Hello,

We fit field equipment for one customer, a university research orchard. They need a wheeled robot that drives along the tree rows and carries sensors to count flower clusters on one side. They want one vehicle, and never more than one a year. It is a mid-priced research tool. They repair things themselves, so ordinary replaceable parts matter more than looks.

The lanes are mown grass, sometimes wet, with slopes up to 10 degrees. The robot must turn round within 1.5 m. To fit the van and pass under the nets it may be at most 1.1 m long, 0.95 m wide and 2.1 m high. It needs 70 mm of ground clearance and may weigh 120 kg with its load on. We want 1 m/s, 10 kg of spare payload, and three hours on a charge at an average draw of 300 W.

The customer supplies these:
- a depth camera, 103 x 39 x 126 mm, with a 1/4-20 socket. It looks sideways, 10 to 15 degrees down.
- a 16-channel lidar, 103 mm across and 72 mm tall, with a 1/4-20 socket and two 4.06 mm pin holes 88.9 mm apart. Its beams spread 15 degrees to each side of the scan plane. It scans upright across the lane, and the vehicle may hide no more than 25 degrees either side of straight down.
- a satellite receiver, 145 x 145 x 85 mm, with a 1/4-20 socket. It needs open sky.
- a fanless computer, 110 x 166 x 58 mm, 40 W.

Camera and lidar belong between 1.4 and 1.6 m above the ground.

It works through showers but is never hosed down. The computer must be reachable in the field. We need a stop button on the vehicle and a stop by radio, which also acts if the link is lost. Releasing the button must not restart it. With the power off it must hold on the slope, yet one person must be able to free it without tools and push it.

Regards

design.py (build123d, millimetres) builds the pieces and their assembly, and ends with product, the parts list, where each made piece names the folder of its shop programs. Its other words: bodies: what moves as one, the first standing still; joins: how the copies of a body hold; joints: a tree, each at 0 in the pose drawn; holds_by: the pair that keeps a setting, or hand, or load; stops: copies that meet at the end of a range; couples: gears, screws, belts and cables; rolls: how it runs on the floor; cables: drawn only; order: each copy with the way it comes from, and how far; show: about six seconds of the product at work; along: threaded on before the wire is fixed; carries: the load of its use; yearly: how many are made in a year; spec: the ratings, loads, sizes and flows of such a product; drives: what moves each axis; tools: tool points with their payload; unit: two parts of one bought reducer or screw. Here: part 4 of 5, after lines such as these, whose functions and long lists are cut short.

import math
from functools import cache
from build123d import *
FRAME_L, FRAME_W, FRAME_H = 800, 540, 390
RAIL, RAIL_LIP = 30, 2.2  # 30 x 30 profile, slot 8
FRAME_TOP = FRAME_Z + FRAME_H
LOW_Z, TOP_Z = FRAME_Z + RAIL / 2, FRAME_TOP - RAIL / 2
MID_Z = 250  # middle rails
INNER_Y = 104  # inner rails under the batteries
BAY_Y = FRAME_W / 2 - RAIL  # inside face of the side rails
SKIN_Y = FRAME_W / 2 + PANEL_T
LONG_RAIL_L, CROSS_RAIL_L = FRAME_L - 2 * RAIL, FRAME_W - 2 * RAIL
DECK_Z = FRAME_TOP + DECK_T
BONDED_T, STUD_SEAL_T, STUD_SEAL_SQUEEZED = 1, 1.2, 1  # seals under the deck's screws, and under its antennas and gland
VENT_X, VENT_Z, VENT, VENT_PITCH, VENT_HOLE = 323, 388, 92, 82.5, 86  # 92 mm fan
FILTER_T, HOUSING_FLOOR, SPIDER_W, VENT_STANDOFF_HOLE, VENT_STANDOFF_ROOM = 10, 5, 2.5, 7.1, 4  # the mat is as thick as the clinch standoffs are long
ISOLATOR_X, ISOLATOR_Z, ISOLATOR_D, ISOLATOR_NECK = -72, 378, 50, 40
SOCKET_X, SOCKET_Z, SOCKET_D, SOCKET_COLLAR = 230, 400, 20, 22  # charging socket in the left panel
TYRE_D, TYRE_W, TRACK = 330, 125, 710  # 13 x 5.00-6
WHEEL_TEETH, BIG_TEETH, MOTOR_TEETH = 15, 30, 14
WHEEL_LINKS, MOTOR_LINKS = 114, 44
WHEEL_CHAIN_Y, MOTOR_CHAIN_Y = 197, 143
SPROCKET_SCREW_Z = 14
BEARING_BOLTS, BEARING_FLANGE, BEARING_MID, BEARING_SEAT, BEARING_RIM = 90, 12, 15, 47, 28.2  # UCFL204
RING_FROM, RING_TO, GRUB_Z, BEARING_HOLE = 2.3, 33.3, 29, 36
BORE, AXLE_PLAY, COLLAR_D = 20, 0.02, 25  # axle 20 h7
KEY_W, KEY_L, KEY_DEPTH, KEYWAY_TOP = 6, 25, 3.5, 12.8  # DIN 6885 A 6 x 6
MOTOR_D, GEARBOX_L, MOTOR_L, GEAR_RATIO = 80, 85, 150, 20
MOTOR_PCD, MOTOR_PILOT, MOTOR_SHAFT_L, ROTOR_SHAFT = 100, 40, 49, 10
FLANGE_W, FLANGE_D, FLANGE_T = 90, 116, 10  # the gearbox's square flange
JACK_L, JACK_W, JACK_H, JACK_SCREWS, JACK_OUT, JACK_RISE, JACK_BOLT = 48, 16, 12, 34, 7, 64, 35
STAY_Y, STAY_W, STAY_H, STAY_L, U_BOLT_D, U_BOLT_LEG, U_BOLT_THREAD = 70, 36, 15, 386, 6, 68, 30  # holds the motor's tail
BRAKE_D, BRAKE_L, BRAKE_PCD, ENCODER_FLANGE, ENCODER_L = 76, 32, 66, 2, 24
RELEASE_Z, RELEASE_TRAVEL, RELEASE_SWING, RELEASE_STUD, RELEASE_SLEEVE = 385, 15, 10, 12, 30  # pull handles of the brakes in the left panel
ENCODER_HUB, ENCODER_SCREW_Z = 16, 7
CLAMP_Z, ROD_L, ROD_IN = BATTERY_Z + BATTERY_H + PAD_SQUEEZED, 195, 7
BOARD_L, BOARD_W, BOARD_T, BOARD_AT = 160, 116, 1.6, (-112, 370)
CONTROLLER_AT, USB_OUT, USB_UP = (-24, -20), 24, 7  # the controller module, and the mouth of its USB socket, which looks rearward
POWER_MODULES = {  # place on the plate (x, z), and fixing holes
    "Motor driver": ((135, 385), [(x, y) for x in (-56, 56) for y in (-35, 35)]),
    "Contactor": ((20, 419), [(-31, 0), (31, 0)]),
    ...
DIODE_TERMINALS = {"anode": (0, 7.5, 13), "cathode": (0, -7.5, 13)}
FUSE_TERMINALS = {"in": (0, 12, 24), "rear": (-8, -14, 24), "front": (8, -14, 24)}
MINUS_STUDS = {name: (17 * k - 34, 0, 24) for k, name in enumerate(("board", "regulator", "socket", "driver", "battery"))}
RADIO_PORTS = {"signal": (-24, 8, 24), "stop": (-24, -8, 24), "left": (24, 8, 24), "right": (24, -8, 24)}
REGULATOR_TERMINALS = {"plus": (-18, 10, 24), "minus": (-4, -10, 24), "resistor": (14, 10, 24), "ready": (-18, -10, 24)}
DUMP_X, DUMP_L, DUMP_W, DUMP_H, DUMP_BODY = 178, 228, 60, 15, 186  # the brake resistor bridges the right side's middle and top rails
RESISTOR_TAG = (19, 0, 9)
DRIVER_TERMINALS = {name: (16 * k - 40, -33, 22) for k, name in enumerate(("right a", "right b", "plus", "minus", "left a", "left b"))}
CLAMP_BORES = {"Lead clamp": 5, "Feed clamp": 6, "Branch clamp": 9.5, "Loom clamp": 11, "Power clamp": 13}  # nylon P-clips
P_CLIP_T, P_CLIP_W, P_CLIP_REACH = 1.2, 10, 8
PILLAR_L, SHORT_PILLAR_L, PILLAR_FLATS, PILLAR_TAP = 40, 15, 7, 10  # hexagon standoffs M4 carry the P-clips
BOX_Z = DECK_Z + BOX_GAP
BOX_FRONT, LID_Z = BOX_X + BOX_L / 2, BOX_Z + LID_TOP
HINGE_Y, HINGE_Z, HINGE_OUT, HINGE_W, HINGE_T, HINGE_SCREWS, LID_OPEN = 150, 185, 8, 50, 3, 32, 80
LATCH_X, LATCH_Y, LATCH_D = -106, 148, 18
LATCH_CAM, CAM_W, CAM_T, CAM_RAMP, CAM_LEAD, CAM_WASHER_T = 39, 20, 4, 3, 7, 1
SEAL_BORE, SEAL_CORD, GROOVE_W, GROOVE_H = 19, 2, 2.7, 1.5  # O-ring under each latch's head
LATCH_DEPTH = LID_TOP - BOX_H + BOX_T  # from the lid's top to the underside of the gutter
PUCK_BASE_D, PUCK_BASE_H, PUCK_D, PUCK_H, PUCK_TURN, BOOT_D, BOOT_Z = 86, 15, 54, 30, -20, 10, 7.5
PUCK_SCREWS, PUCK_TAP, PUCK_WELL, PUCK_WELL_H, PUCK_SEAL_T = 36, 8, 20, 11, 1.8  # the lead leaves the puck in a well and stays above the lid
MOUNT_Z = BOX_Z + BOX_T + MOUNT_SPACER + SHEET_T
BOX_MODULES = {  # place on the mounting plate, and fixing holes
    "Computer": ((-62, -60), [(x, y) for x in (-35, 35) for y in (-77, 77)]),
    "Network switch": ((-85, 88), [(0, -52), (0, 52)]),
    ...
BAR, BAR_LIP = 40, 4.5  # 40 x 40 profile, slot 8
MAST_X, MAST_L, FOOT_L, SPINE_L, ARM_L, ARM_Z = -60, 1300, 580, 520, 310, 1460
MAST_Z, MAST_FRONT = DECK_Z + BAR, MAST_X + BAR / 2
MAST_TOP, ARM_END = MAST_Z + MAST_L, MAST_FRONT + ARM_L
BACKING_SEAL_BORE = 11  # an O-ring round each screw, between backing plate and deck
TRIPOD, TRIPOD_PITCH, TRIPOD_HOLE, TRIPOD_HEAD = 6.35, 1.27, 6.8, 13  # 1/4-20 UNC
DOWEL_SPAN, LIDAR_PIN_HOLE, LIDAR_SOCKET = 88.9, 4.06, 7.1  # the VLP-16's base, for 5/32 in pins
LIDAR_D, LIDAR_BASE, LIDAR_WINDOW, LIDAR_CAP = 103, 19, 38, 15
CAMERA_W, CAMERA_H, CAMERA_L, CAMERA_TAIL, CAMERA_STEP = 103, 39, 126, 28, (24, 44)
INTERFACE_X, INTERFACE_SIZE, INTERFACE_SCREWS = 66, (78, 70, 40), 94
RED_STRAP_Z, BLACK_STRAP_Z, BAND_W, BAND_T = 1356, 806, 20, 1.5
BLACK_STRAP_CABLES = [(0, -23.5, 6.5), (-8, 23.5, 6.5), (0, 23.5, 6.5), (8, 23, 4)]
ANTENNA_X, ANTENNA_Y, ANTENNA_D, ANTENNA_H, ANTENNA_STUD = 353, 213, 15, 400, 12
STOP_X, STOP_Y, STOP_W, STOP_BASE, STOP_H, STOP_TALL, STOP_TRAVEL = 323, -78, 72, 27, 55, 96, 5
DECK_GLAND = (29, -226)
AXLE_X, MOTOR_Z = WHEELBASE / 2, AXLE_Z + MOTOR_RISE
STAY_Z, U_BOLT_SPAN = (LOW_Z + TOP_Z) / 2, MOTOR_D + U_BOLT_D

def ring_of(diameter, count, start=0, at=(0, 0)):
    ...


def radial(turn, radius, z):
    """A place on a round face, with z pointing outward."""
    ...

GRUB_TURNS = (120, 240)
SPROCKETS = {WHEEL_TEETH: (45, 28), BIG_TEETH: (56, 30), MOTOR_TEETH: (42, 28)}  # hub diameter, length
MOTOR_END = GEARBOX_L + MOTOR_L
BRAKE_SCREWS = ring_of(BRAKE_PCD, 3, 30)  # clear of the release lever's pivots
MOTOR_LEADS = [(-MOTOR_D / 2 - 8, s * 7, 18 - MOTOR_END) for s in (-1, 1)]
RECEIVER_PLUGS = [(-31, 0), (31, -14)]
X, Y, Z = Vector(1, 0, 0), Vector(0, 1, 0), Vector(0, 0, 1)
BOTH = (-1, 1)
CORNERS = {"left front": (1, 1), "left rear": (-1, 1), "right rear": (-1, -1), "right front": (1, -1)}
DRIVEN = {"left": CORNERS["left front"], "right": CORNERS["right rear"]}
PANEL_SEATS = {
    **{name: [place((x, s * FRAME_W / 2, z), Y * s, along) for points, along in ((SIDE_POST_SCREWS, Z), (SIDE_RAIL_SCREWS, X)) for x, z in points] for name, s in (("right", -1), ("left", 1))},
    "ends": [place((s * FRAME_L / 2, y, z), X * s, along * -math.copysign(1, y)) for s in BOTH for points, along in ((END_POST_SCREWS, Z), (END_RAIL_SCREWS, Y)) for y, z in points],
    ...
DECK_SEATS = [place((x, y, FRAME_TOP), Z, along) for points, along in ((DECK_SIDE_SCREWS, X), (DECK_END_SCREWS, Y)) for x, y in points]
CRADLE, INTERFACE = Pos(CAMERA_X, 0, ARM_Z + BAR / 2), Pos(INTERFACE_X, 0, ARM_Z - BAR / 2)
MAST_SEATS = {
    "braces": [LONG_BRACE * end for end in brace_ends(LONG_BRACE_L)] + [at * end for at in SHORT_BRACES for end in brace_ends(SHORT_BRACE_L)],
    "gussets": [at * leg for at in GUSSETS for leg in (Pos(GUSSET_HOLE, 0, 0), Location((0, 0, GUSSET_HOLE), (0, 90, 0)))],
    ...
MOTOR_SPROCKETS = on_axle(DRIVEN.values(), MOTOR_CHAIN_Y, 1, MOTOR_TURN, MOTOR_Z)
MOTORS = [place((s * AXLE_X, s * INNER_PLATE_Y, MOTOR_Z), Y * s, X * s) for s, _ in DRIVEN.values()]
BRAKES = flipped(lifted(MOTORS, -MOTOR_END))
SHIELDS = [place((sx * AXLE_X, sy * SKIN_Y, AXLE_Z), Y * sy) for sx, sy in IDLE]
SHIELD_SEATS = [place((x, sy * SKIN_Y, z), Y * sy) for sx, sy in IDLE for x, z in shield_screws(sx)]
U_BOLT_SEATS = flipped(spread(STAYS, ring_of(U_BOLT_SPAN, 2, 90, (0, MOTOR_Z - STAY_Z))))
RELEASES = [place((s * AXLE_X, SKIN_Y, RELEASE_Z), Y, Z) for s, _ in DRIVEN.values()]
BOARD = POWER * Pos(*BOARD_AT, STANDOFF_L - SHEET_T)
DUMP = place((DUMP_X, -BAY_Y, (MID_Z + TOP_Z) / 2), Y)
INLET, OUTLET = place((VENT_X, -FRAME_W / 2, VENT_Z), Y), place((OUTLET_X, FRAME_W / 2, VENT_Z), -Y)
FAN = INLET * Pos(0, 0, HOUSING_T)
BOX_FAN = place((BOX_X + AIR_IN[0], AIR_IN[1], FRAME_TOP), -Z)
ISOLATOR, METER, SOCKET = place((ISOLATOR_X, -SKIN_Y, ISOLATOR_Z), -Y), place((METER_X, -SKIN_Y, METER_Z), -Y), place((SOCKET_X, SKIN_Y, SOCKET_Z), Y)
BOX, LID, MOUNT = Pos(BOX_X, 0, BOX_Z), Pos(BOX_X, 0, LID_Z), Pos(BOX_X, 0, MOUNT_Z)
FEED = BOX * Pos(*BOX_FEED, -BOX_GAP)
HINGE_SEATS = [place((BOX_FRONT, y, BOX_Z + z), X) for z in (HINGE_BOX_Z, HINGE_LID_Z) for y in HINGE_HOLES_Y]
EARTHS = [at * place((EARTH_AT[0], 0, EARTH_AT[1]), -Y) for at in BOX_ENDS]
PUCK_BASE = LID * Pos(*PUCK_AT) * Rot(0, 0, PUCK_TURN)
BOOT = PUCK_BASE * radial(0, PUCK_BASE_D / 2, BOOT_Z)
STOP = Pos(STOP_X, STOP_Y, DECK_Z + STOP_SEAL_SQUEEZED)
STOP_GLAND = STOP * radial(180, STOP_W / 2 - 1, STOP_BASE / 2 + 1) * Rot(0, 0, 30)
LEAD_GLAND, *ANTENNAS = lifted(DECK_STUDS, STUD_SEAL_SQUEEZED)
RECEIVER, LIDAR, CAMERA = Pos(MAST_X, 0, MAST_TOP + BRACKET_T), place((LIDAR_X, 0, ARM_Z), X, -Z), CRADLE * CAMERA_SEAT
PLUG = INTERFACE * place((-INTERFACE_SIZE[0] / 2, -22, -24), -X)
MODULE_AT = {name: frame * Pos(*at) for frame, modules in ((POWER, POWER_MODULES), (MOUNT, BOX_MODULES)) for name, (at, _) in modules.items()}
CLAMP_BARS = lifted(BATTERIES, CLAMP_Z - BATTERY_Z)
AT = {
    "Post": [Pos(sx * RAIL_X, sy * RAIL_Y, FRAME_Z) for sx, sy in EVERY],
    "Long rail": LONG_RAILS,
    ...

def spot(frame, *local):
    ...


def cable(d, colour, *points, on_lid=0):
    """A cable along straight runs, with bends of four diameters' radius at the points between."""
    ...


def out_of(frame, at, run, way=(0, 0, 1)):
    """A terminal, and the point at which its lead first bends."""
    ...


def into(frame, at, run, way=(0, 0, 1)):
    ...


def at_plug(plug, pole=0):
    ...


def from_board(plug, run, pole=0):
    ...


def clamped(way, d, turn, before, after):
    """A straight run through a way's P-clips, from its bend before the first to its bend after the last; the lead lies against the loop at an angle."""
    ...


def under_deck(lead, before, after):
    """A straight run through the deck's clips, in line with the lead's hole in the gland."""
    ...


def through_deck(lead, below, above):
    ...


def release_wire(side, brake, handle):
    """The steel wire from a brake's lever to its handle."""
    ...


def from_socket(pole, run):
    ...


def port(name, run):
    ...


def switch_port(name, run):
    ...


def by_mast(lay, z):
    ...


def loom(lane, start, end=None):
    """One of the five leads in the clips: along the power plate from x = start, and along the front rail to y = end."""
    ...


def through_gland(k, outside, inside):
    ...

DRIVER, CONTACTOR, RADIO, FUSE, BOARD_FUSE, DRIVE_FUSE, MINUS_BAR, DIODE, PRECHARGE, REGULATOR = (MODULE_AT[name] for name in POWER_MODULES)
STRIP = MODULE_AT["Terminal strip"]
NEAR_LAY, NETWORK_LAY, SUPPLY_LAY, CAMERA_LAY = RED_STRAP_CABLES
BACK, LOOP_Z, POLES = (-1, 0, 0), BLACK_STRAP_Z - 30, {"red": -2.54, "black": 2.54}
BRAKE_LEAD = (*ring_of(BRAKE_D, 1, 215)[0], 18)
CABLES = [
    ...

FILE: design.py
    cable(4.5, "red", *out_of(DRIVER, DRIVER_TERMINALS["right a"], 76), *clamped("low loom", 4.5, 95, 27, 21), *clamped("right motor", 4.5, 100, 21, 18), *into(MOTORS[1], MOTOR_LEADS[0], 20, BACK)),
    cable(4.5, "black", *out_of(DRIVER, DRIVER_TERMINALS["right b"], 44), *clamped("low loom", 4.5, 7, 39, 20), *clamped("right motor", 4.5, -30, 20, 21), *into(MOTORS[1], MOTOR_LEADS[1], 20, BACK)),
    cable(4.5, "red", *out_of(DRIVE_FUSE, FUSE_TERMINALS["front"], 24), *into(REGULATOR, REGULATOR_TERMINALS["plus"], 24)),
    cable(4.5, "black", *out_of(REGULATOR, REGULATOR_TERMINALS["minus"], 24), *into(MINUS_BAR, MINUS_STUDS["regulator"], 24)),
    cable(8, "black", *out_of(REGULATOR, REGULATOR_TERMINALS["resistor"], 60), *clamped("front bar", 8, 200, 15, 20), *into(DUMP, (-DUMP_W / 2, 18, DUMP_H / 2), 37, BACK)),
    cable(3, "grey", *out_of(REGULATOR, REGULATOR_TERMINALS["ready"], 26), *from_board("regulator", 44)[::-1]),
    cable(2, "red", *out_of(BOARD_FUSE, FUSE_TERMINALS["front"], 14), *into(PRECHARGE, (-RESISTOR_TAG[0], 0, RESISTOR_TAG[2]), 22)),
    cable(2, "red", *out_of(DRIVE_FUSE, FUSE_TERMINALS["rear"], 14), *into(PRECHARGE, RESISTOR_TAG, 22)),
    cable(4.5, "red", *from_socket("plus", 50), *clamped("socket", 4.5, 210, 10, 14), *into(DIODE, DIODE_TERMINALS["anode"], 28)),
    cable(4.5, "black", *from_socket("minus", 47), *clamped("socket", 4.5, 340, 19, 20), (188, 184, 308), *into(MINUS_BAR, MINUS_STUDS["socket"], 32)),
    cable(3, "grey", *from_socket("inhibit", 58), *clamped("socket", 3, 98, 18, 14), (154, 193, 304), *clamped("low loom", 3, 298, 31, 20), (-140, 200, 268),
          *from_board("charger", 30)[::-1]),
    cable(4.5, "red", *out_of(DIODE, DIODE_TERMINALS["cathode"], 62), (133, 171, 268), *clamped("low loom", 4.5, 183, 19, 15), (-87, 184, 268), *into(FUSE, (8, 0, 28), 21)),
    cable(3, "red", *out_of(BOARD_FUSE, FUSE_TERMINALS["rear"], 18), (-140, 198, 380), *from_board("supply", 34, POLES["red"])[::-1]),
    cable(3, "black", *out_of(MINUS_BAR, MINUS_STUDS["board"], 16), *clamped("low loom", 3, 246, 16, 22), (-80, 192, 345), *from_board("supply", 40, POLES["black"])[::-1]),
    cable(4, "grey", *from_board("coil", 56), *into(CONTACTOR, (0, -13, 52), 22)),
    cable(4, "grey", *from_board("driver", 48), (-25, 187, 440), (90, 188, 442), *into(DRIVER, (0, 42, 22), 26)),
    cable(4, "grey", *from_board("radio", 34), *into(RADIO, RADIO_PORTS["signal"], 21)),
    cable(5, "grey", *from_board("radio stop", 38), *into(RADIO, RADIO_PORTS["stop"], 26)),
    cable(4, "grey", *from_board("left brake", 36), (-89, 198, 455), *loom(1, 10, 4), (250, -115, 360), *into(BRAKES[0], BRAKE_LEAD, 30, BACK)),
    cable(4, "grey", *from_board("right brake", 44), (-120, 184, 310), *clamped("right motor", 4, 215, 26, 22), *into(BRAKES[1], BRAKE_LEAD, 20, BACK)),
    cable(4, "grey", *from_board("left encoder", 50), (-108, 176, 435), *loom(0, 16, 12), (255, -150, 344), *into(BRAKES[0], (-29, 0, BRAKE_L + 15), 30, BACK)),
    cable(4, "grey", *from_board("right encoder", 40), *into(BRAKES[1], (-29, 0, BRAKE_L + 15), 24, BACK)),
    cable(3, "grey", *from_board("fan", 33), (-55, 204, 449), *loom(2, -15, -12), (255, -195, 420), *into(FAN, (-VENT / 2, 0, 12), 22, BACK)),
    cable(2, "red", *from_board("meter", 40, POLES["red"]), (0, 150, 370), *clamped("front bar", 2, 115, 13, 11), *into(METER, (POLES["red"], 0, -20), 20, -Z)),
    cable(2, "black", *from_board("meter", 30, POLES["black"]), (3, 153, 372), *clamped("front bar", 2, 90, 17, 12), *into(METER, (POLES["black"], 0, -20), 20, -Z)),
    cable(3, "black", *out_of(RADIO, RADIO_PORTS["right"], 18), (64, 200, 304), (66, 232.4, 385), *loom(3, 66, -20), (344, -56, 440), (353, -170, 432), *into(ANTENNAS[0], (0, 0, -16), 26, -Z)),
    cable(3, "black", *out_of(RADIO, RADIO_PORTS["left"], 17), (64, 201, 330), (66, 228.4, 410), *loom(4, 66), (320, 213, 432), *into(ANTENNAS[1], (0, 0, -16), 28, -Z)),
    cable(5, "black", *from_board("stop", 32), *clamped("stop", 5, 0, 22, 18), (-10, -215, 432), (*DECK_GLAND, 430), (*DECK_GLAND, DECK_Z + 62), (108, -80, DECK_Z + 44), (62, -22, DECK_Z + 19),
          (118, -60, DECK_Z + 3), (190, -72, DECK_Z + 3), spot(STOP_GLAND, 0, 0, 55), spot(STOP, -15, 0, STOP_BASE / 2 + 1)),
    cable(6, "grey", at_plug("feed"), *clamped("feed", 6, 0, 30, 29), *under_deck("feed", 29, 16), (FEED.position.X, -12, 436), *through_deck("feed", 40, 78), *into(STRIP, (0, -7, 20), 44)),
    cable(5, "grey", spot(BOARD, CONTROLLER_AT[0] - USB_OUT, CONTROLLER_AT[1], BOARD_T + USB_UP), *clamped("usb", 5, 0, 12, 30), *under_deck("usb", 34, 15), (-250, -12, 438),
          *through_deck("usb", 38, 58), spot(FEED, -17, -57, 103), *port("body", 27)),
    cable(3, "grey", *out_of(BOX_FAN, (-30, -VENT / 2, 20), 17, (0, -1, 0)), *through_deck("fan", 26, 85), *into(STRIP, (-6, -22, 20), 20)),
    *[release_wire(side, brake, handle) for side, brake, handle in zip(DRIVEN, BRAKES, RELEASES)],
    *[cable(4, "red", *out_of(STRIP, (0, y, 20), 28), *into(MODULE_AT[name], (0, -18, 26), 22)) for y, name in ((-22, "Converter 19 V"), (7, "Converter 12 V"), (22, "Converter 5 V"))],
    cable(4, "red", *out_of(MODULE_AT["Converter 19 V"], (0, 18, 26), 46), spot(MOUNT, 30, -20, 72), *port("power", 24)),
    cable(4, "red", *out_of(MODULE_AT["Converter 5 V"], (0, 18, 26), 26), spot(MOUNT, 0, 116, 50), *switch_port("power", 26)),
    cable(4, "black", *out_of(MODULE_AT["Inertial unit"], (0, 0, 24), 30), *port("inertial", 26)),
    cable(4, "blue", *switch_port("computer", 70)[::-1], *port("network", 26)),
    cable(4, "black", spot(PUCK_BASE, 0, 0, PUCK_BASE_H + PUCK_WELL_H), spot(PUCK_BASE, 0, 0, BOOT_Z), spot(BOOT, 0, 0, 45), (BOX_FRONT + 48, -110, LID_Z + 10), *through_gland(0, 48, 40), *port("puck", 22), on_lid=5),
    cable(6.5, "black", *out_of(RECEIVER, (*RECEIVER_PLUGS[1], -20), 30, -Z), (MAST_FRONT + 5, -19, MAST_TOP - 110), (MAST_FRONT + 4, -24, ARM_Z + 110), by_mast(NEAR_LAY, RED_STRAP_Z + 30),
          by_mast(NEAR_LAY, LOOP_Z), (MAST_X - 25, -32, LOOP_Z - 45), *through_gland(1, 56, 40), spot(FEED, 5, -15, 62), *port("receiver", 26)),
    cable(6.5, "black", *out_of(CAMERA, (-30, CAMERA_L / 2, 14), 43, Y), (MAST_X + 20, 62, ARM_Z), by_mast(CAMERA_LAY, RED_STRAP_Z + 35), by_mast(CAMERA_LAY, RED_STRAP_Z - 40),
          by_mast(BLACK_STRAP_CABLES[1], BLACK_STRAP_Z + 40), by_mast(BLACK_STRAP_CABLES[1], LOOP_Z), (MAST_X - 28, 38, LOOP_Z - 50), *through_gland(2, 56, 40), spot(MOUNT, 40, 5, 92), *port("camera", 28)),
    cable(6.5, "black", *out_of(PLUG, (-4, 2, 22), 24), by_mast(NETWORK_LAY, RED_STRAP_Z + 22), by_mast(NETWORK_LAY, 1180), (MAST_FRONT + 20, 0, 1080), (MAST_FRONT + 10, 34, 990), (MAST_X + 2, 33, 920),
          by_mast(BLACK_STRAP_CABLES[2], 870), by_mast(BLACK_STRAP_CABLES[2], LOOP_Z), (MAST_X - 25, 62, LOOP_Z - 55), *through_gland(3, 56, 50), spot(MOUNT, 10, 88, 62), *switch_port("lidar", 26)),
    cable(4, "black", *out_of(PLUG, (4, 2, 22), 17), by_mast(SUPPLY_LAY, RED_STRAP_Z + 20), by_mast(SUPPLY_LAY, 1240), (MAST_FRONT + 12, 8, 1140), (MAST_FRONT + 6, 27, 1040),
          by_mast(BLACK_STRAP_CABLES[3], 920), by_mast(BLACK_STRAP_CABLES[3], LOOP_Z + 5), (MAST_X - 12, 72, LOOP_Z - 50), (MAST_X - 32, 118, LOOP_Z - 120), *through_gland(4, 48, 52),
          spot(MODULE_AT["Converter 12 V"], 0, 18, 26)),

    cable(5, "black", *out_of(LIDAR, (LIDAR_D / 2 + 16, 0, LIDAR_BASE / 2), 32, X), (ARM_END - 60, 10, ARM_Z - 112), (MAST_X + 10, 42, ARM_Z - 98), (MAST_X + 10, 42, ARM_Z - 44),
          *into(INTERFACE, (-INTERFACE_SIZE[0] / 2, 26, -24), 22, BACK)),
]


# ================================================================ order of assembly
def names(*pieces, where=lambda p: True):
    return [f"{piece}-{k}" for piece in pieces for k, at in enumerate(AT[piece], 1) if where(at.position)]


def place_of(name):
    piece, _, k = name.rpartition("-")
    return AT[piece][int(k) - 1]


def near(places, reach):
    return lambda p: any((p - at.position).length < reach for at in places)


def at_corner(sx, sy, low=0, high=TRACK):
    return lambda p: p.X * sx > 0 and low <= p.Y * sy <= high and p.Z < FRAME_TOP - RAIL


def put(parts, way=Z, travel=60):
    return {"put": [parts] if isinstance(parts, str) else parts, "from": [round(v, 4) for v in way], "travel": travel}


def fit(parts, travel=45):
    """Screws, nuts and what else comes in along its own z: one step for each direction."""
    steps = {}
    for name in parts:
        steps.setdefault(tuple(round(v, 4) + 0.0 for v in Plane(place_of(name)).z_dir), []).append(name)
    return [put(some, way, travel) for way, some in steps.items()]


def group(name, *steps):
    return {"group": name, "steps": list(steps)}


def loaded(rail, size, low, high):
    """A profile with its sprung nuts slid in from one end to their places, and its end screws started."""
    frame = Plane(place_of(rail))
    inside = lambda p: max(abs((q := frame.to_local_coords(p)).X), abs(q.Y)) < size / 2 and low < q.Z < high
    ends = lambda p: math.hypot((q := frame.to_local_coords(p)).X, q.Y) < 1 and low - 3 < q.Z < high + 3
    return group(rail, put(rail), put(names("Panel nut", "Frame nut", "Mast nut", where=inside), frame.z_dir, high - low), *fit(names("Frame screw", where=ends)))


def bearing(where, way):
    """A plate with its flanged bearing, centred on the plate's bore and bolted on."""
    plate = names("Outer plate", "Slide plate", "Inner plate", "Motor plate", where=where)[0]
    inward = Plane(place_of(names("Bearing housing", where=where)[0])).z_dir
    return [group(plate, put(plate), put(names("Bearing housing", "Bearing outer ring", "Bearing inner ring", where=where), inward), *fit(names("Grub screw", where=where), 60),
                  *[step for piece in ("Bearing washer", "Bearing bolt", "Bearing nut") for step in fit(names(piece, where=where))]),
            put(f"@{plate}", way)]


def drive_side(side):
    """All that turns the wheels of one side, built on its three rails from the outside inward."""
    (sx, sy), k = DRIVEN[side], list(DRIVEN).index(side) + 1
    inward, n = Y * -sy, BOTH.index(sy) + 1
    zone = lambda low=0, high=TRACK: lambda p: low <= p.Y * sy <= high and p.Z < FRAME_TOP - RAIL
    axles = lambda p: zone()(p) and p.Z < MID_Z
    return group(f"{side} drive", put([f"@Long rail-{n + 2}"]), *[step for end in BOTH for step in bearing(at_corner(end, sy, WHEEL_CHAIN_Y), inward)], put(f"@Long rail-{n + 4}", -inward),
                 *fit(names("Plate screw", where=zone(WHEEL_CHAIN_Y)), 150),
                 put(f"Chain guard-{n}", inward, 100), *fit(names("Panel screw", where=lambda p: zone()(p) and near(PANEL_SEATS["guards"], 5)(p)), 170),
                 put(names("Axle", where=zone()), -inward, 200), *fit(names("Key", where=zone(0, BAY_Y)), 200),
                 put(names("Wheel sprocket", where=zone()), inward, 130), put(f"Big sprocket-{k}", inward, 100),
                 *fit(names("Sprocket screw", where=axles), 200), {"put": [f"Wheel chain-{k}"], "in_place": "opened"}, put(names("Plate spacer", "Draw bar", where=zone()), inward, 150),
                 group(f"{side} inner bearings", put(f"@Long rail-{n}"), *[step for end in BOTH for step in bearing(at_corner(end, sy, 0, MOTOR_CHAIN_Y), -inward)],
                       group(f"{side} jack", put(f"Jack block-{k}"), *fit([f"Jack nut-{k}"]), *fit([f"Jack screw-{k}"])), put(f"@{side} jack", inward),
                       *fit(names("Plate screw", where=zone(INNER_Y, MOTOR_CHAIN_Y)))),
                 put(f"@{side} inner bearings", inward), *fit(names("Spacer washer", where=zone())), *fit(names("Spacer screw", where=zone())),
                 group(f"{side} motor", put([f"{piece}-{k}" for piece in ("Gearbox housing", "Gearbox output", "Motor stator", "Motor rotor")]), put([f"Brake {part}-{k}" for part in ("body", "disc", "lever")], inward),
                       put([f"Encoder housing-{k}", f"Encoder disc-{k}"], inward), *fit(names("Brake screw", "Encoder screw", where=lambda p: p.X * sx > 0))),
                 put(f"@{side} motor", inward, 100), put(f"Motor sprocket-{k}", -inward, 160),
                 *fit(names("Sprocket screw", where=near([MOTOR_SPROCKETS[k - 1]], BAR)), 200), {"put": [f"Motor chain-{k}"], "in_place": "opened"},
                 *fit(names("Motor washer", where=zone(INNER_Y)), 160), *fit(names("Motor bolt", where=zone()), 160))


def wheel(name):
    here, outward = at_corner(*CORNERS[name], SKIN_Y), Y * CORNERS[name][1]
    return [put(names("V-ring", where=here), outward, 110), *fit(names("Key", where=here)),
            group(f"{name} wheel", put(names("Tyre", "Rim", "Rim bolt", where=here)), put(names("Hub", where=here), -outward, 80), *fit(names("Hub bolt", where=here)), *fit(names("Hub nut", where=here))),
            put(f"@{name} wheel", outward, 100), put(names("Axle washer", where=here), outward), *fit(names("Axle screw", where=here))]


def vent(k):
    """Standoffs are pressed into a side panel from outside; they carry the filter's housing within and the grille without."""
    at = place_of(f"Filter housing-{k}")
    return [put(names("Vent standoff", where=near([at], VENT)), -Plane(at).z_dir), *fit([f"Filter housing-{k}"])]


def clamps_on(where):
    """P-clips with their screws, on pillars that are screwed on from behind."""
    return [step for pieces in (("Pillar", "Short pillar"), ("Pillar screw",), CLAMP_BORES, ("Clamp screw",)) for step in fit(names(*pieces, where=where), 70)]


def screws_at(seats, *pieces):
    return fit(names(*pieces, where=near(seats, 11)), 25)


in_lid, in_box = (lambda p: p.Z > BOX_Z + HINGE_Z), (lambda p: MOUNT_Z + BAR < p.Z < BOX_Z + HINGE_Z)
on_mount = lambda p: abs(p.Z - MOUNT_Z) < 5
on_power, on_shield = (lambda p: MID_Z < p.Z < FRAME_TOP), near(SHIELD_SEATS, 5)
by_plate, by_deck = (lambda p: p.Y > WHEEL_CHAIN_Y - RAIL), (lambda p: p.Z > TOP_Z)
PLATE_CLIPS, RAIL_CLIPS, ROOF_CLIPS = (names("Cable clip", where=where) for where in (by_plate, lambda p: p.X > AXLE_X, by_deck))
ORDER = [
    *[loaded(rail, RAIL, 0, FRAME_H) for rail in names("Post")],
    *[loaded(rail, RAIL, -LONG_RAIL_L / 2, LONG_RAIL_L / 2) for rail in names("Long rail")],
    *[loaded(rail, RAIL, -CROSS_RAIL_L / 2, CROSS_RAIL_L / 2) for rail in names("Cross rail")],
    drive_side("left"), put("@left drive"), put("@Cross rail-1", -Y, 420), put("@Cross rail-2", -Y, 420), drive_side("right"), put("@right drive", -Y, 480),
    *[put(f"@{name}", Z, FRAME_H) for name in names("Post")], put("@Long rail-7"), put("@Long rail-8"), put("@Cross rail-3"), put("@Cross rail-4"), *fit(RAIL_CLIPS),
    *fit(names("Draw bolt"), 70), *[put(name, Plane(place_of(name)).x_dir, 90) for name in names("Motor saddle")], put(names("Motor stay"), Z, FRAME_H),
    *[{"put": names("Panel screw", where=near([seat], 5)), "path": [list(Plane(seat).z_dir * 30), [0, 0, math.copysign(80, seat.position.Z - STAY_Z)]]} for seat in PANEL_SEATS["stays"]],
    *[put(name, -Plane(place_of(name)).x_dir, 120) for name in names("U-bolt")], *screws_at(U_BOLT_SEATS, "Motor washer"), *screws_at(U_BOLT_SEATS, "U-bolt nut"),
    group("power plate", put("Power plate-1"), *fit(names("Clinch nut", where=on_power)), put(names("Standoff"), Y), put(names(*POWER_MODULES, "Vehicle board") + PLATE_CLIPS, -Y),
          *fit(names("Module screw", "Board screw", where=on_power)), *clamps_on(by_plate)),
    {"put": ["@power plate"], "path": [[0, -20, 0], [0, 0, 250]]},
    *[{"put": [name], "path": [[0, -70, 0], [0, 0, 250]]} for name in names("Panel screw", where=near(PANEL_SEATS["power"], 5))],
    {"put": ["Brake resistor-1"], "path": [[0, 20, 0], [0, 0, 250]]},
    *[{"put": [name], "path": [[0, 30, 0], [0, 0, 250]]} for name in names("Panel screw", where=near(PANEL_SEATS["resistor"], 5))],
    group("tray", put("Battery tray-1"), *fit(names("Tray liner"))), put("@tray", Z, 380), put(names("Tie rod"), Z, 380), put(names("Tray nut"), Z, 380), *[put(name, Z, 380) for name in names("Battery")],
    *[step for k, bar in enumerate(CLAMP_BARS, 1) for step in (group(f"clamp {k}", put(f"Clamp bar-{k}"), put(f"Battery pad-{k}", -Z), *clamps_on(near([bar], INNER_Y))), put(f"@clamp {k}", Z, 240))],
    put(names("Clamp nut"), Z, 240),
    put("Floor-1", -Z), *screws_at(PANEL_SEATS["floor"], "Panel screw"),
    group("right panel", put("Right panel-1"), *fit(names("Clinch nut", where=near(SHIELDS[1:], BAR))), *vent(1), *fit(["Fan frame-1", "Fan rotor-1"]), *fit(names("Fan screw", where=near([FAN], VENT))),
          put(names("Isolator body", "Isolator knob"), -Y), *fit(names("Isolator nut"), 60), *fit(names("Battery meter"))),
    put("@right panel", -Y, 150), *screws_at(PANEL_SEATS["right"], "Panel screw"),
    group("left panel", put("Left panel-1"), *fit(names("Clinch nut", where=near(SHIELDS[:1], BAR))), *vent(2), *fit(names("Housing screw")),
          *fit(names("Charging socket", "Socket cap")), *fit(names("Socket nut")), *[step for k in (1, 2) for step in fit([f"Release sleeve-{k}", f"Release handle-{k}"], 60)],
          *fit(names("Lock nut", where=near(RELEASES, 5)), 60)),
    put("@left panel", Y, 150), *screws_at(PANEL_SEATS["left"], "Panel screw"),
    *fit(names("Axle shield"), 110), *fit(names("Module screw", where=on_shield)),
    *[step for name in CORNERS for step in wheel(name)],
    group("deck",
          group("enclosure", put("Enclosure body-1"), put("Enclosure end-1", -Y), put("Enclosure end-2", Y), *fit(names("Clinch nut", where=in_box)), *fit(names("Gland", "Puck gland", "Large gland", where=in_box)),
                *fit(names("Lock nut", "Large lock nut", where=in_box)), *screws_at(EARTHS, "Small screw"), *screws_at(EARTHS, "Small nut"), put("Floor gasket-1", -Z)),
          group("mounting plate", put("Mounting plate-1"), *fit(names("Clinch nut", where=on_mount)), put(names(*BOX_MODULES)), *fit(names("Module screw", where=on_mount), 70)),
          group("lid", put("Lid-1"), *fit(names("Clinch nut", where=in_lid)), put("Lid gasket-1", -Z), put(names("Latch seal")), *[put([f"Latch body-{k}", f"Latch spindle-{k}"]) for k in (1, 2)], *fit(names("Latch nut")),
                put(names("Latch cam"), -Z), *fit(names("Cam washer")), *fit(names("Cam screw")), put("Puck base-1"), put("Puck antenna-1"), *fit(names("Puck boot")), *fit(names("Puck seal")), *fit(names("Puck screw"))),
          put("Deck-1"), put("Feed gland-1"), *fit(names("Feed nut")), *fit(ROOF_CLIPS), *fit(["Fan frame-2", "Fan rotor-2"]), *[step for piece in ("Fan screw", "Small nut") for step in fit(names(piece, where=near([BOX_FAN], VENT)))],
          put(names("Floor washer")), put("@enclosure"), put(names("Mounting spacer"), Z, 220), put("@mounting plate", Z, 220), *fit(names("Enclosure screw"), 220), *fit(names("Enclosure nut")),
          {"put": ["@lid"], "path": [[13.6, 0, 0], [0, 0, 60]]}, *[put([f"Hinge box leaf-{k}", f"Hinge lid leaf-{k}"], X) for k in (1, 2)], *screws_at(HINGE_SEATS, "Module screw"),
          group("stop base", put("Stop base-1"), put("Stop gasket-1", -Z)), put("@stop base"), *fit(names("Small screw", where=near([STOP], STOP_W))), *fit(names("Small nut", where=near([STOP], STOP_W))), *fit(names("Stop gland")),
          put(names("Stop lid", "Stop collar", "Stop head")), put(names("Stud seal")), *fit(names("Antenna", "Gland", where=lambda p: p.X > 0)), *fit(names("Lock nut", where=lambda p: p.X > 0 and p.Z > TOP_Z)),
          loaded("Foot rail-1", BAR, -FOOT_L / 2, FOOT_L / 2), loaded("Spine rail-1", BAR, 0, SPINE_L), loaded("Mast-1", BAR, 0, MAST_L), loaded("Arm-1", BAR, 0, ARM_L),
          group("backing plate", put("Backing plate-1"), put(names("Backing seal")), *clamps_on(by_deck)), put("@Foot rail-1"), put("@backing plate", -Z), put("@Spine rail-1"),
          *fit(names("Deck seal", "Mast seal", where=lambda p: p.Z < DECK_Z - 1)), *fit(names("Foot screw", "Spine screw")), put("@Mast-1"), *fit(names("Mast bolt"), 80),
          *[put(name, Plane(place_of(name)).x_dir) for name in names("Long brace", "Short brace")], *fit(names("Mast screw", where=near(MAST_SEATS["braces"], 11)), 50),
          put("@Arm-1", X), put("Gusset-1", -Z), put("Gusset-2"), *screws_at(MAST_SEATS["gussets"], "Mast screw"),
          group("receiver", put(names("Receiver body", "Receiver dome")), put("Sensor bracket-1", -Z), *fit(names("Receiver screw"))),
          put("@receiver", Z, 110), *screws_at(MAST_SEATS["receiver"], "Bracket screw"),
          group("lidar", put("Lidar adapter-1"), *fit(names("Dowel")), put(names("Lidar base", "Lidar window", "Lidar cap", "Lidar rotor"), X), put("Sensor bracket-2", -X), *fit(names("Lidar screw"))),
          put("@lidar", X, 110), *screws_at(MAST_SEATS["lidar"], "Bracket screw"),
          group("camera", put(names("Camera body", "Camera face")), put("Camera cradle-1", -Plane(CAMERA).z_dir), *fit(names("Camera screw"), 60)),
          put("@camera"), *screws_at(MAST_SEATS["camera"], "Mast screw"), put(names("Lidar interface", "Interface plug"), -Z), *screws_at(MAST_SEATS["interface"], "Mast screw"),
          *[{"put": [name], "in_place": "wound"} for name in names("Red strap", "Black strap")]),
    put("@deck"), *screws_at(DECK_SEATS, "Deck seal"), *screws_at(DECK_SEATS, "Deck screw"),
    *fit(names("End panel"), 120), *screws_at(PANEL_SEATS["ends"], "Panel screw"),  # once the deck's leads are plugged in
    *fit(names("Filter mat")), *fit(names("Grille")), *fit(names("Grille screw")),  # from outside, as at every change of the mats
]


# ================================================================ product
def made(folder, material, finish):
    return {"folder": folder, "material": material, "finish": finish}


def bought(name, material, finish, grams, *threads):
    return {"bought": name, "material": material, "finish": finish, "grams": grams, **({"threads": list(threads)} if threads else {})}


def thread(d, pitch, at, length, male=False):
    """A thread that starts at a place and runs along its z."""
    return {"male": male, "d": d, "pitch": pitch, "from": list(spot(at, 0, 0, 0)), "to": list(spot(at, 0, 0, length))}


def sprocket_piece(teeth, grams):
    return bought(f"sprocket 08B-1, {teeth} teeth, bore 20, keyway 6", "steel C45", "steel", grams, thread(6, 1, radial(0, KEYWAY_TOP, SPROCKET_SCREW_Z), SPROCKETS[teeth][0] / 2 - KEYWAY_TOP))


def flanged_piece(d, length, finish, grams):
    return bought(f"flanged button head screw ISO 7380-2 M{d} x {length}, 10.9", "steel", finish, grams, thread(d, {4: 0.7, 6: 1}[d], HERE, -length, True))


def pillar_piece(length, grams):
    depth = min(PILLAR_TAP, length / 2)
    return bought(f"hexagon standoff M4 x {length}, female-female, {PILLAR_FLATS} across flats, brass", "brass", "brass", grams, thread(4, 0.7, HERE, depth), thread(4, 0.7, Pos(0, 0, length), -depth))


def hinge(name, at, axis, on="frame", **more):
    return {"name": name, "type": "hinge", "on": on, "moves": name, "at": list(at), "axis": list(axis), **more}


HERE = Pos()
SLOTTED, SHEET, PLATE, ANODISED = "aluminium 6063-T6", "aluminium 5052-H32", "aluminium 6061-T6", "anodised aluminium"
WHITE, GREY, BLACK = "#e9eaee paint", "#9da4a6 paint", "black plastic"
WHEEL = "tiller wheel 13 x 5.00-6, lug tyre with inner tube on a split steel rim, 130 kg"
BEARING = "two-bolt flange ball bearing UCFL204, bore 20, with grub screws"
GEARMOTOR = f"DC motor 24 V 450 W 3000 rpm with planetary gearbox {GEAR_RATIO}:1, 60 N m, square flange {FLANGE_W}, shaft 20, rear shaft 10"
BRAKE, ENCODER = "spring-applied brake 2 N m, 24 V 15 W, bore 10, 76 x 32, with hand release and its switch", "quadrature encoder 50 lines, 5 V, bore 10"
RELEASE_UNIT, SOCKET_UNIT = "twist-to-lock pull handle for a 2 mm wire, stroke 15, M12 sleeve", "charging socket, 3 female contacts, 20 A, M20 panel thread, with screw cap, IP67"
FAN_UNIT, ISOLATOR_UNIT = "axial fan with brushless motor, 92 x 92 x 25, closed corners, 24 V (12 to 32 V) 3 W, 87 m3/h", "battery isolator switch 48 V 100 A with detent, 40 mm panel hole"
STOP_UNIT, HINGE_UNIT, LATCH_UNIT = "emergency stop station 72 x 72, 40 mm head, 2 NC", "torque hinge 50 wide, 2.5 N m, with stop, for M4", "quarter-turn latch with detent and sealed spindle, IP65, slotted, barrel 18"
LIDAR_UNIT, INTERFACE_UNIT = "16-channel lidar with its spindle motor, 103 x 72, 12 V 8 W, 1/4-20 socket", "lidar interface box, 12 V and Ethernet, with its plug"
CAMERA_UNIT, RECEIVER_UNIT = "depth and colour camera 103 x 39 x 126, USB-C 5 V 6 W, 1/4-20 socket", "RTK satellite receiver 145 x 145 x 85, USB 5 V 3 W, 1/4-20 socket"
TURNING = ("Axle", "Key", "Bearing inner ring", "Grub screw", "Wheel sprocket", "Big sprocket", "Sprocket screw", "V-ring", "Hub", "Axle washer", "Axle screw", "Tyre", "Rim", "Rim bolt", "Hub bolt", "Hub nut")
MOTOR_NM, PEAK_NM, WHEEL_SPEED = 56, 89, 420  # at the wheels of one side: 24 A, 38 A, and 3000 rpm through 42.9:1

product = {
    "name": "Orchard sensing robot",
    "yearly": 1,
    "pieces": {
        "Post": made("post", SLOTTED, ANODISED),
        "Long rail": made("long_rail", SLOTTED, ANODISED),
        "Cross rail": made("cross_rail", SLOTTED, ANODISED),
        "Frame screw": {"bought": "ISO7380 M8x20"},
        "Floor": made("floor", SHEET, WHITE),
        "Right panel": made("right_panel", SHEET, WHITE),
        "Left panel": made("left_panel", SHEET, WHITE),
        "End panel": made("end_panel", SHEET, WHITE),
        "Panel screw": {"bought": "ISO7380 M5x10", "finish": "blackened steel"},
        "Panel nut": bought("slide-in slot nut with leaf spring for profile 30, slot 8, M5, steel", "mild steel", "zinc steel", 3.6, thread(5, 0.8, Pos(0, 0, 1.6), -5.8)),
        "Deck": made("deck", SHEET, WHITE),
        "Deck seal": bought("bonded seal M6, 6.7 x 11 x 1, nitrile, 400 bar", "zinc steel", "zinc steel", 0.34),
        "Deck screw": flanged_piece(6, 12, "blackened steel", 4.6),
        "Plate screw": {"bought": "ISO7380 M6x14"},
        "Frame nut": bought("slide-in slot nut with leaf spring for profile 30, slot 8, M6, steel", "mild steel", "zinc steel", 3.3, thread(6, 1, Pos(0, 0, 1.6), -5.8)),
        "Outer plate": made("outer_plate", PLATE, "aluminium"),
        "Slide plate": made("slide_plate", PLATE, "aluminium"),
        "Inner plate": made("inner_plate", PLATE, "aluminium"),
        "Motor plate": made("motor_plate", PLATE, "aluminium"),
        "Plate spacer": made("plate_spacer", PLATE, "aluminium"),
        "Spacer washer": bought("thick washer DIN 7349 M6, 6.4 x 17 x 3, steel", "steel", "zinc steel", 4.6),
        "Spacer screw": {"bought": "ISO7380 M6x16"},
        "Draw bar": made("draw_bar", PLATE, "aluminium"),
        "Draw bolt": bought("socket cap screw M6 x 55, fully threaded, 8.8", "steel", "zinc steel", 14, thread(6, 1, HERE, -55, True)),
        "Bearing housing": bought(BEARING, "cast iron", "green paint", 300),
        "Bearing outer ring": bought(BEARING, "bearing steel 100Cr6 with rubber seals", "bright steel", 88),
        "Bearing inner ring": bought(BEARING, "bearing steel 100Cr6", "bright steel", 72, *[thread(6, 1, radial(a, BORE / 2, GRUB_Z), (BEARING_RIM - BORE) / 2) for a in GRUB_TURNS]),
        "Grub screw": {"bought": "ISO4026 M6x5"},
        "Bearing bolt": {"bought": "ISO4017 M10x35"},
        "Bearing washer": {"bought": "ISO7089 M10"},
        "Bearing nut": {"bought": "ISO7040 M10"},
        "Axle": made("axle", "steel 42CrMo4", "zinc steel"),
        "Key": bought("parallel key DIN6885 A 6 x 6 x 25, steel C45", "steel C45", "steel", 6.7),
        "Wheel sprocket": sprocket_piece(WHEEL_TEETH, 335),
        "Big sprocket": sprocket_piece(BIG_TEETH, 970),
        "Motor sprocket": sprocket_piece(MOTOR_TEETH, 280),
        "Sprocket screw": {"bought": "ISO4026 M6x10"},
        "Wheel chain": bought(f"roller chain 08B-1, simplex, {WHEEL_LINKS} pitches", "steel", "grey steel", 1010),
        "Motor chain": bought(f"roller chain 08B-1, simplex, {MOTOR_LINKS} pitches", "steel", "grey steel", 390),
        "Gearbox housing": bought(GEARMOTOR, "steel", "steel", 1230, *[thread(6, 1, Pos(x, y), -FLANGE_T) for x, y in ring_of(MOTOR_PCD, 4)]),
        "Gearbox output": bought(GEARMOTOR, "steel", "bright steel", 550),
        "Motor stator": bought(GEARMOTOR, "steel", "black paint", 1700, *[thread(4, 0.7, Pos(x, -y, -MOTOR_END), 9) for x, y in BRAKE_SCREWS]),
        "Motor rotor": bought(GEARMOTOR, "steel", "copper", 1200),
        "Motor washer": {"bought": "ISO7089 M6"},
        "Motor bolt": {"bought": "ISO4017 M6x16"},
        "Jack block": made("jack_block", PLATE, "aluminium"),
        "Jack screw": {"bought": f"ISO4017 M6x{JACK_BOLT}"},
        "Jack nut": {"bought": "ISO4032 M6"},
        "Motor stay": made("motor_stay", SHEET, "aluminium"),
        "Motor saddle": made("motor_saddle", "PA12", "#a9abb0 plastic"),
        "U-bolt": bought("U-bolt M6 for an 80 mm pipe, steel", "steel", "zinc steel", 60,
                         *[thread(U_BOLT_D, 1, Location((U_BOLT_LEG, y, 0), (0, 90, 0)), -U_BOLT_THREAD, True) for _, y in ring_of(U_BOLT_SPAN, 2, 90)]),
        "U-bolt nut": {"bought": "ISO7040 M6"},
        "Brake body": bought(BRAKE, "mild steel S235", "zinc steel", 600),
        "Brake disc": bought(BRAKE, "steel hub, aluminium disc with linings", "black paint", 53),
        "Brake lever": bought(BRAKE, "mild steel S235", "zinc steel", 45),
        "Release sleeve": bought(RELEASE_UNIT, "brass", "nickel", 30, thread(RELEASE_STUD, 1.5, HERE, -RELEASE_SLEEVE, True)),
        "Release handle": bought(RELEASE_UNIT, "PA6-GF30 on a steel stem", "red plastic", 24),
        "Encoder housing": bought(ENCODER, "aluminium", "black paint", 60),
        "Encoder disc": bought(ENCODER, "aluminium", "aluminium", 7, thread(3, 0.5, radial(90, ROTOR_SHAFT / 2, ENCODER_SCREW_Z), (ENCODER_HUB - ROTOR_SHAFT) / 2)),
        "Encoder screw": {"bought": "ISO4026 M3x4"},
        "Brake screw": {"bought": "ISO4762 M4x40"},
        "Chain guard": made("chain_guard", SHEET, "aluminium"),
        "Axle shield": made("axle_shield", SHEET, WHITE),
        "V-ring": bought("V-ring seal V-25A", "rubber NBR", "black rubber", 3),
        "Hub": made("hub", "steel C45", "#3c3b39 paint"),
        "Axle washer": made("axle_washer", "mild steel S235", "#4a4846 paint"),
        "Axle screw": {"bought": "ISO7380 M8x20", "finish": "blackened steel"},
        "Tyre": bought(WHEEL, "rubber NR", "black rubber", 2000),
        "Rim": bought(WHEEL, "steel DC01", "#eef2f2 paint", 1400),
        "Rim bolt": bought(WHEEL, "steel", "zinc steel", 16),
        "Hub bolt": {"bought": "ISO4017 M8x22"},
        "Hub nut": {"bought": "ISO7040 M8"},
        "Battery tray": made("battery_tray", SHEET, "aluminium"),
        "Tray liner": made("tray_liner", "foam", "black foam"),
        "Battery": bought("LiFePO4 battery 12.8 V 50 Ah, 100 A, for two in series, with balancing protection board and thermistor", "ABS", "#23262b plastic", 6000),
        "Tie rod": {"bought": f"ROD M6x{ROD_L}"},
        "Tray nut": {"bought": "ISO4032 M6"},
        "Clamp bar": made("clamp_bar", SHEET, "aluminium"),
        "Clamp nut": {"bought": "ISO7040 M6"},
        "Battery pad": made("battery_pad", "foam", "black foam"),
        "Power plate": made("power_plate", SHEET, "aluminium"),
        "Standoff": {"bought": "STANDOFF M3x10"},
        "Vehicle board": made("vehicle_board", "FR4", "green"),
        "Board screw": {"bought": "ISO7380 M3x6"},
        "Motor driver": bought("dual brushed motor driver 24 V (10 to 40 V), 2 x 45 A, with enable input, on its heat sink", "aluminium", "aluminium", 260),
        "Contactor": bought("DC contactor 100 A, coil 24 V 5 W, with auxiliary contact", "PBT-GF30 V0", BLACK, 220),
        "Radio receiver": bought("radio control receiver 900 MHz, 5 V 1 W, with two fail-safe stop relays 30 V 4 A and a start relay, two SMA sockets", "ABS", "blue plastic", 80),
        "Main fuse": bought("bolt-down fuse holder with 80 A main fuse and 20 A charging fuse", "PBT-GF30 V0", "red plastic", 80),
        "Board fuse": bought("two-way blade fuse block with M5 input stud, with 15 A and 2 A fuses", "PBT-GF30 V0", BLACK, 40),
        "Drive fuse": bought("two-way blade fuse block with M5 input stud, with 25 A and 2 A fuses", "PBT-GF30 V0", BLACK, 40),
        "Minus bar": bought("terminal bus bar 100 A, five M5 studs", "PBT-GF30 V0", BLACK, 75),
        "Diode module": bought("Schottky blocking diode module 100 V, 80 A, insulated base", "copper and epoxy", BLACK, 30),
        "Precharge resistor": bought("aluminium-housed resistor 33 ohm, 25 W", "aluminium", "#c9a23a paint", 14),
        "Shunt regulator": bought("shunt regulator (brake chopper) 29.5 V, 40 A, for an outside resistor, with thermostat input and ready contact", "aluminium", "#33363a paint", 110),
        "Brake resistor": bought(f"aluminium-housed brake resistor 1 ohm, 200 W, with 150 C thermostat, {DUMP_L} x {DUMP_W} x {DUMP_H}", "aluminium", ANODISED, 390),
        "Computer": bought("fanless computer 19 V 40 W", "aluminium", "#33363a paint", 900),
        "Network switch": bought("Ethernet switch 5 V 3 W", "steel", "blue paint", 180),
        "Inertial unit": bought("inertial sensor, USB 5 V 0.5 W", "aluminium", "orange paint", 55),
        "Terminal strip": bought("terminal strip, 2 x 4 ways, 20 A", "PA6-GF30 V0", "grey plastic", 40),
        "Converter 19 V": bought("DC converter 24 V (18 to 40 V) to 19 V, 4 A", "aluminium", "aluminium", 110),
        "Converter 12 V": bought("DC converter 24 V (18 to 40 V) to 12 V, 2 A", "aluminium", "aluminium", 100),
        "Converter 5 V": bought("DC converter 24 V (18 to 40 V) to 5 V, 2 A", "aluminium", "aluminium", 100),
        "Module screw": {"bought": "ISO7380 M4x8"},
        "Clinch nut": {"bought": "CLINCH M4"},
        "Cable clip": bought("self-adhesive nylon clip for a 12 mm loom, base 19 x 19", "PA6", "white plastic", 1.2),
        "Pillar": pillar_piece(PILLAR_L, 12.78),
        "Short pillar": pillar_piece(SHORT_PILLAR_L, 4.18),
        "Pillar screw": {"bought": "ISO7380 M4x8"},
        **{name: bought(f"nylon P-clip {bore:g} mm, band {P_CLIP_W} wide, for M4", "PA6", BLACK, round(0.4 + bore / 20, 1)) for name, bore in CLAMP_BORES.items()},
        "Clamp screw": flanged_piece(4, 8, "zinc steel", 1.5),
        "Vent standoff": {"bought": f"STANDOFF M4x{FILTER_T}"},
        "Filter housing": made("filter_housing", "PA12", "#55565a plastic"),
        "Housing screw": {"bought": "ISO7380 M4x10"},
        "Filter mat": made("filter_mat", "foam", "black foam"),
        "Grille": made("grille", SHEET, "#8b8b93 paint"),
        "Grille screw": {"bought": "ISO7380 M4x6"},
        "Fan frame": bought(FAN_UNIT, "PBT-GF30", BLACK, 65),
        "Fan rotor": bought(FAN_UNIT, "PBT-GF30", BLACK, 35),
        "Fan screw": {"bought": "ISO7380 M4x35"},
        "Small screw": {"bought": "ISO7380 M4x16"},
        "Small nut": {"bought": "ISO10511 M4"},
        "Isolator body": bought(ISOLATOR_UNIT, "PA6-GF30 V0", BLACK, 110, thread(ISOLATOR_NECK, 1.5, HERE, -14, True)),
        "Isolator knob": bought(ISOLATOR_UNIT, "PA6-GF30 V0", BLACK, 12),
        "Isolator nut": bought("lock nut M40 x 1.5, nylon", "PA6", BLACK, 7, thread(ISOLATOR_NECK, 1.5, HERE, 7)),
        "Battery meter": bought("snap-in battery meter 24 V 0.2 W, cut-out 56 x 24", "ABS", "#3f4f4e plastic", 25),
        "Charging socket": bought(SOCKET_UNIT, "PA6-GF30 V0", BLACK, 22, thread(SOCKET_D, 1.5, HERE, -18, True), thread(SOCKET_COLLAR, 1, Pos(0, 0, 3), 8, True)),
        "Socket cap": bought(SOCKET_UNIT, "PA6", BLACK, 5, thread(SOCKET_COLLAR, 1, Pos(0, 0, 3), 9)),
        "Socket nut": bought("lock nut M20 x 1.5, brass", "brass", "nickel", 10, thread(SOCKET_D, 1.5, HERE, 5)),
        "Enclosure body": made("enclosure_body", SHEET, GREY),
        "Enclosure end": made("enclosure_end", SHEET, GREY),
        "Floor gasket": made("floor_gasket", "foam", "black foam"),
        "Floor washer": bought("extra large washer ISO 7094 M6, 6.6 x 22 x 2, steel", "steel", "zinc steel", 5.4),
        "Feed gland": bought("split nylon gland M25 x 1.5 for leads with plugs, two halves and a slit insert for 6, 5 and 3 mm, IP66", "PA6", BLACK, 24, thread(25, 1.5, HERE, -11, True)),
        "Feed nut": bought("split lock nut M25 x 1.5, nylon", "PA6", BLACK, 3, thread(25, 1.5, HERE, 6)),
        "Mounting spacer": bought("aluminium round spacer M6 x 8, plain, outside 12", "aluminium", "aluminium", 1.8),
        "Mounting plate": made("mounting_plate", SHEET, "aluminium"),
        "Enclosure screw": {"bought": "ISO7380 M6x30"},
        "Enclosure nut": {"bought": "ISO7040 M6"},
        "Large gland": bought("split nylon gland M20 x 1.5 for leads with plugs, two halves and a slit insert for 6 to 7 mm, IP66", "PA6", BLACK, 14, thread(20, 1.5, HERE, -9, True)),
        "Large lock nut": bought("split lock nut M20 x 1.5, nylon", "PA6", BLACK, 2, thread(20, 1.5, HERE, 6)),
        "Puck gland": bought("split nylon gland M12 x 1.5 for a lead with an SMA plug, two halves and a slit insert for 4 to 5 mm, IP66", "PA6", BLACK, 4, thread(12, 1.5, HERE, -9, True)),
        "Gland": bought("nylon cable gland M12 x 1.5 for 3.5 to 7 mm, IP68", "PA6", BLACK, 4, thread(12, 1.5, HERE, -9, True)),
        "Stud seal": bought(f"flat sealing washer M12, 12 x 16 x {STUD_SEAL_T}, EPDM", "rubber EPDM", "black rubber", 0.15),
        "Lock nut": bought("lock nut M12 x 1.5, nylon", "PA6", BLACK, 1, thread(12, 1.5, HERE, 5)),
        "Lid": made("lid", SHEET, GREY),
        "Lid gasket": made("lid_gasket", "foam", "black foam"),
        "Hinge box leaf": bought(HINGE_UNIT, "zinc", "black paint", 35),
        "Hinge lid leaf": bought(HINGE_UNIT, "zinc", "black paint", 19),
        "Latch body": bought(LATCH_UNIT, "zinc", "chrome", 35, thread(LATCH_D, 1, HERE, -16, True)),
        "Latch spindle": bought(LATCH_UNIT, "zinc", "chrome", 15, thread(4, 0.7, Pos(0, 0, 0.2 - LATCH_DEPTH - CAM_T), 11.8)),
        "Latch seal": {"bought": f"ORING {SEAL_BORE}x{SEAL_CORD}"},
        "Latch nut": bought("lock nut M18 x 1, steel", "steel", "zinc steel", 5, thread(LATCH_D, 1, HERE, 4)),
        "Latch cam": bought(f"ramped cam for a quarter-turn latch, {LATCH_CAM} long, square 7", "steel", "zinc steel", 22),
        "Cam washer": bought("wide washer M4, 4.3 x 12 x 1, steel", "steel", "zinc steel", 0.8),
        "Cam screw": {"bought": "ISO7380 M4x8"},
        "Puck seal": bought("sealing washer M4, 4 x 12 x 1.8, stainless steel with a bonded EPDM face", "stainless steel 304", "stainless steel", 0.9),
        "Puck screw": {"bought": "ISO7380 M4x25"},
        "Puck base": made("puck_base", "PA12", "#a9abb0 plastic"),
        "Puck antenna": bought("Wi-Fi puck antenna 54 x 30, potted, two M4 sockets, lead with SMA plug", "ASA", BLACK, 70, *[thread(4, 0.7, Pos(x, y), PUCK_TAP) for x, y in ring_of(PUCK_SCREWS, 2, 90)]),
        "Puck boot": bought("slit cable boot for a 10 mm hole, 4 mm cable", "rubber EPDM", "black rubber", 2),
        "Stop gasket": made("stop_gasket", "foam", "black foam"),
        "Stop base": bought(STOP_UNIT, "ABS", "#2b2b2d plastic", 55, thread(16, 1.5, radial(180, STOP_W / 2 - 1, STOP_BASE / 2 + 1), -4)),
        "Stop lid": bought(STOP_UNIT, "ABS", "#f09a0c plastic", 50),
        "Stop collar": bought(STOP_UNIT, "PA6", BLACK, 45),
        "Stop head": bought(STOP_UNIT, "PA6", "red plastic", 14),
        "Stop gland": bought("nylon cable gland M16 x 1.5 for 4.5 to 10 mm, IP68", "PA6", "#d5d7d4 plastic", 8, thread(16, 1.5, HERE, -9, True)),
        "Antenna": bought("rod antenna 900 MHz, 400 long, M12 stud with SMA socket", "ASA", BLACK, 90, thread(ANTENNA_STUD, 1.5, HERE, -16, True)),
        "Backing plate": made("backing_plate", PLATE, "aluminium"),
        "Backing seal": {"bought": f"ORING {BACKING_SEAL_BORE}x{SEAL_CORD}"},
        "Foot rail": made("foot_rail", SLOTTED, ANODISED),
        "Spine rail": made("spine_rail", SLOTTED, ANODISED),
        "Foot screw": flanged_piece(6, 20, "zinc steel", 6),
        "Spine screw": flanged_piece(6, 16, "zinc steel", 5.3),
        "Mast": made("mast", SLOTTED, ANODISED),
        "Mast seal": bought("bonded seal M8, 8.7 x 14 x 1, nitrile, 400 bar", "zinc steel", "zinc steel", 0.55),
        "Mast bolt": bought("hex flange bolt M8 x 70, class 8.8, zinc plated, DIN 6921", "steel", "zinc steel", 36.5, thread(8, 1.25, Pos(0, 0, -70), 22, True)),
        "Long brace": made("long_brace", SLOTTED, ANODISED),
        "Short brace": made("short_brace", SLOTTED, ANODISED),
        "Arm": made("arm", SLOTTED, ANODISED),
        "Gusset": bought("die-cast corner bracket 40 x 40 for profile, slot 8", "aluminium A380", "#4b555c paint", 50),
        "Mast screw": {"bought": "ISO4762 M6x16", "finish": "blackened steel"},
        "Bracket screw": {"bought": "ISO7380 M6x16", "finish": "zinc steel"},
        "Mast nut": bought("slide-in slot nut with leaf spring for profile 40, slot 8, M6, steel", "mild steel", "zinc steel", 4.6, thread(6, 1, Pos(0, 0, 2.2), -7.2)),
        "Sensor bracket": made("sensor_bracket", SLOTTED, ANODISED),
        "Receiver body": bought(RECEIVER_UNIT, "PC", "#25282b plastic", 600, thread(TRIPOD, TRIPOD_PITCH, HERE, 10)),
        "Receiver dome": bought(RECEIVER_UNIT, "PC", "#dfe1e6 plastic", 90),

        "Receiver screw": bought("countersunk socket screw 1/4-20 x 1/2", "stainless steel 304", "stainless steel", 3.7, thread(TRIPOD, TRIPOD_PITCH, Pos(0, 0, -3.4), -9.3, True)),
        "Lidar adapter": made("lidar_adapter", PLATE, ANODISED),
        "Dowel": bought("dowel pin 5/32 x 5/8 in, ASME B18.8.2, hardened and ground steel", "steel", "bright steel", 1.5),
        "Lidar base": bought(LIDAR_UNIT, "aluminium", ANODISED, 330, thread(TRIPOD, TRIPOD_PITCH, HERE, LIDAR_SOCKET)),
        "Lidar window": bought(LIDAR_UNIT, "PC", "#0f4f7c plastic", 40),
        "Lidar cap": bought(LIDAR_UNIT, "aluminium", ANODISED, 140),
        "Lidar rotor": bought(LIDAR_UNIT, "aluminium", "black paint", 320),
        "Lidar screw": bought("countersunk socket screw 1/4-20 x 1", "stainless steel 304", "stainless steel", 6.4, thread(TRIPOD, TRIPOD_PITCH, Pos(0, 0, -3.4), -22, True)),
        "Lidar interface": bought(INTERFACE_UNIT, "ABS", "#9a9da3 plastic", 130),
        "Interface plug": bought(INTERFACE_UNIT, "PA6", BLACK, 12),
        "Camera cradle": made("camera_cradle", "PA12", "#55565a plastic"),
        "Camera body": bought(CAMERA_UNIT, "aluminium", ANODISED, 410, thread(TRIPOD, TRIPOD_PITCH, HERE, 9)),
        "Camera face": bought(CAMERA_UNIT, "glass", BLACK, 30),
        "Camera screw": bought("socket cap screw 1/4-20 x 5/8", "stainless steel 304", "stainless steel", 6, thread(TRIPOD, TRIPOD_PITCH, HERE, -15.9, True)),
        "Red strap": bought("hook-and-loop strap 20 wide, red", "fabric", "red fabric", 3),
        "Black strap": bought("hook-and-loop strap 20 wide, black", "fabric", "black fabric", 3),
    },
    "bodies": {
        "frame": ["Floor-1"],
        **{f"{name} wheel": names(*TURNING, where=lambda p: at_corner(*corner)(p) and p.Z < MID_Z) for name, corner in CORNERS.items()},
        **{f"{side} output": [f"Gearbox output-{k}", f"Motor sprocket-{k}", *names("Sprocket screw", where=near([MOTOR_SPROCKETS[k - 1]], BAR))] for k, side in enumerate(DRIVEN, 1)},
        **{f"{side} rotor": [f"Motor rotor-{k}", f"Brake disc-{k}", f"Encoder disc-{k}", f"Encoder screw-{k}"] for k, side in enumerate(DRIVEN, 1)},
        "lidar rotor": ["Lidar rotor-1"],
        "fan": ["Fan rotor-1"],
        "enclosure fan": ["Fan rotor-2"],
        **{f"{side} brake {part}": [f"{piece}-{k}"] for k, side in enumerate(DRIVEN, 1) for part, piece in (("lever", "Brake lever"), ("handle", "Release handle"))},
        "lid": names("Lid", "Lid gasket", "Hinge lid leaf", "Latch body", "Latch seal", "Latch nut", "Puck seal", "Puck screw", "Puck base", "Puck antenna", "Puck boot") + names("Clinch nut", "Module screw", where=in_lid),
        **{f"latch {k}": [f"Latch spindle-{k}", f"Latch cam-{k}", f"Cam washer-{k}", f"Cam screw-{k}"] for k in (1, 2)},
        "stop button": ["Stop head-1"],
        "isolator": ["Isolator knob-1"],
    },
    "joins": [
        *[[nut, sheet, "press"] for sheet, where in (("Power plate-1", on_power), ("Right panel-1", near(SHIELDS[1:], BAR)), ("Left panel-1", near(SHIELDS[:1], BAR)),
                                                    ("Mounting plate-1", on_mount), ("Enclosure body-1", in_box), ("Lid-1", in_lid)) for nut in names("Clinch nut", where=where)],
        *[[standoff, "Power plate-1", "press"] for standoff in names("Standoff")],
        *[[standoff, panel, "press"] for panel, at in (("Right panel-1", INLET), ("Left panel-1", OUTLET)) for standoff in names("Vent standoff", where=near([at], VENT))],
        *[[dowel, "Lidar adapter-1", "press"] for dowel in names("Dowel")],
        *[[f"V-ring-{k}", f"Axle-{k}", "press"] for k in (1, 2, 3, 4)],
        *[[f"Battery pad-{k}", f"Clamp bar-{k}", "glue"] for k in (1, 2)],
        *[[part, back, "glue"] for parts, back in ((PLATE_CLIPS, "Power plate-1"), (RAIL_CLIPS, "Cross rail-4"), (ROOF_CLIPS, "Deck-1"), (names("Tray liner"), "Battery tray-1")) for part in parts],
        *[[end, "Enclosure body-1", "weld"] for end in names("Enclosure end")],  # TIG; the beads also fill the reliefs and the lip's corners, which are drawn open
        ["Lid gasket-1", "Lid-1", "glue"], ["Floor gasket-1", "Enclosure body-1", "glue"], ["Stop gasket-1", "Stop base-1", "glue"],  # self-adhesive
        ["Puck boot-1", "Puck base-1", "press"], ["Battery meter-1", "Right panel-1", "snap"],
        ["Red strap-1", "Mast-1", "tie"], ["Black strap-1", "Mast-1", "tie"],  # each closes on itself by hook and loop
    ],
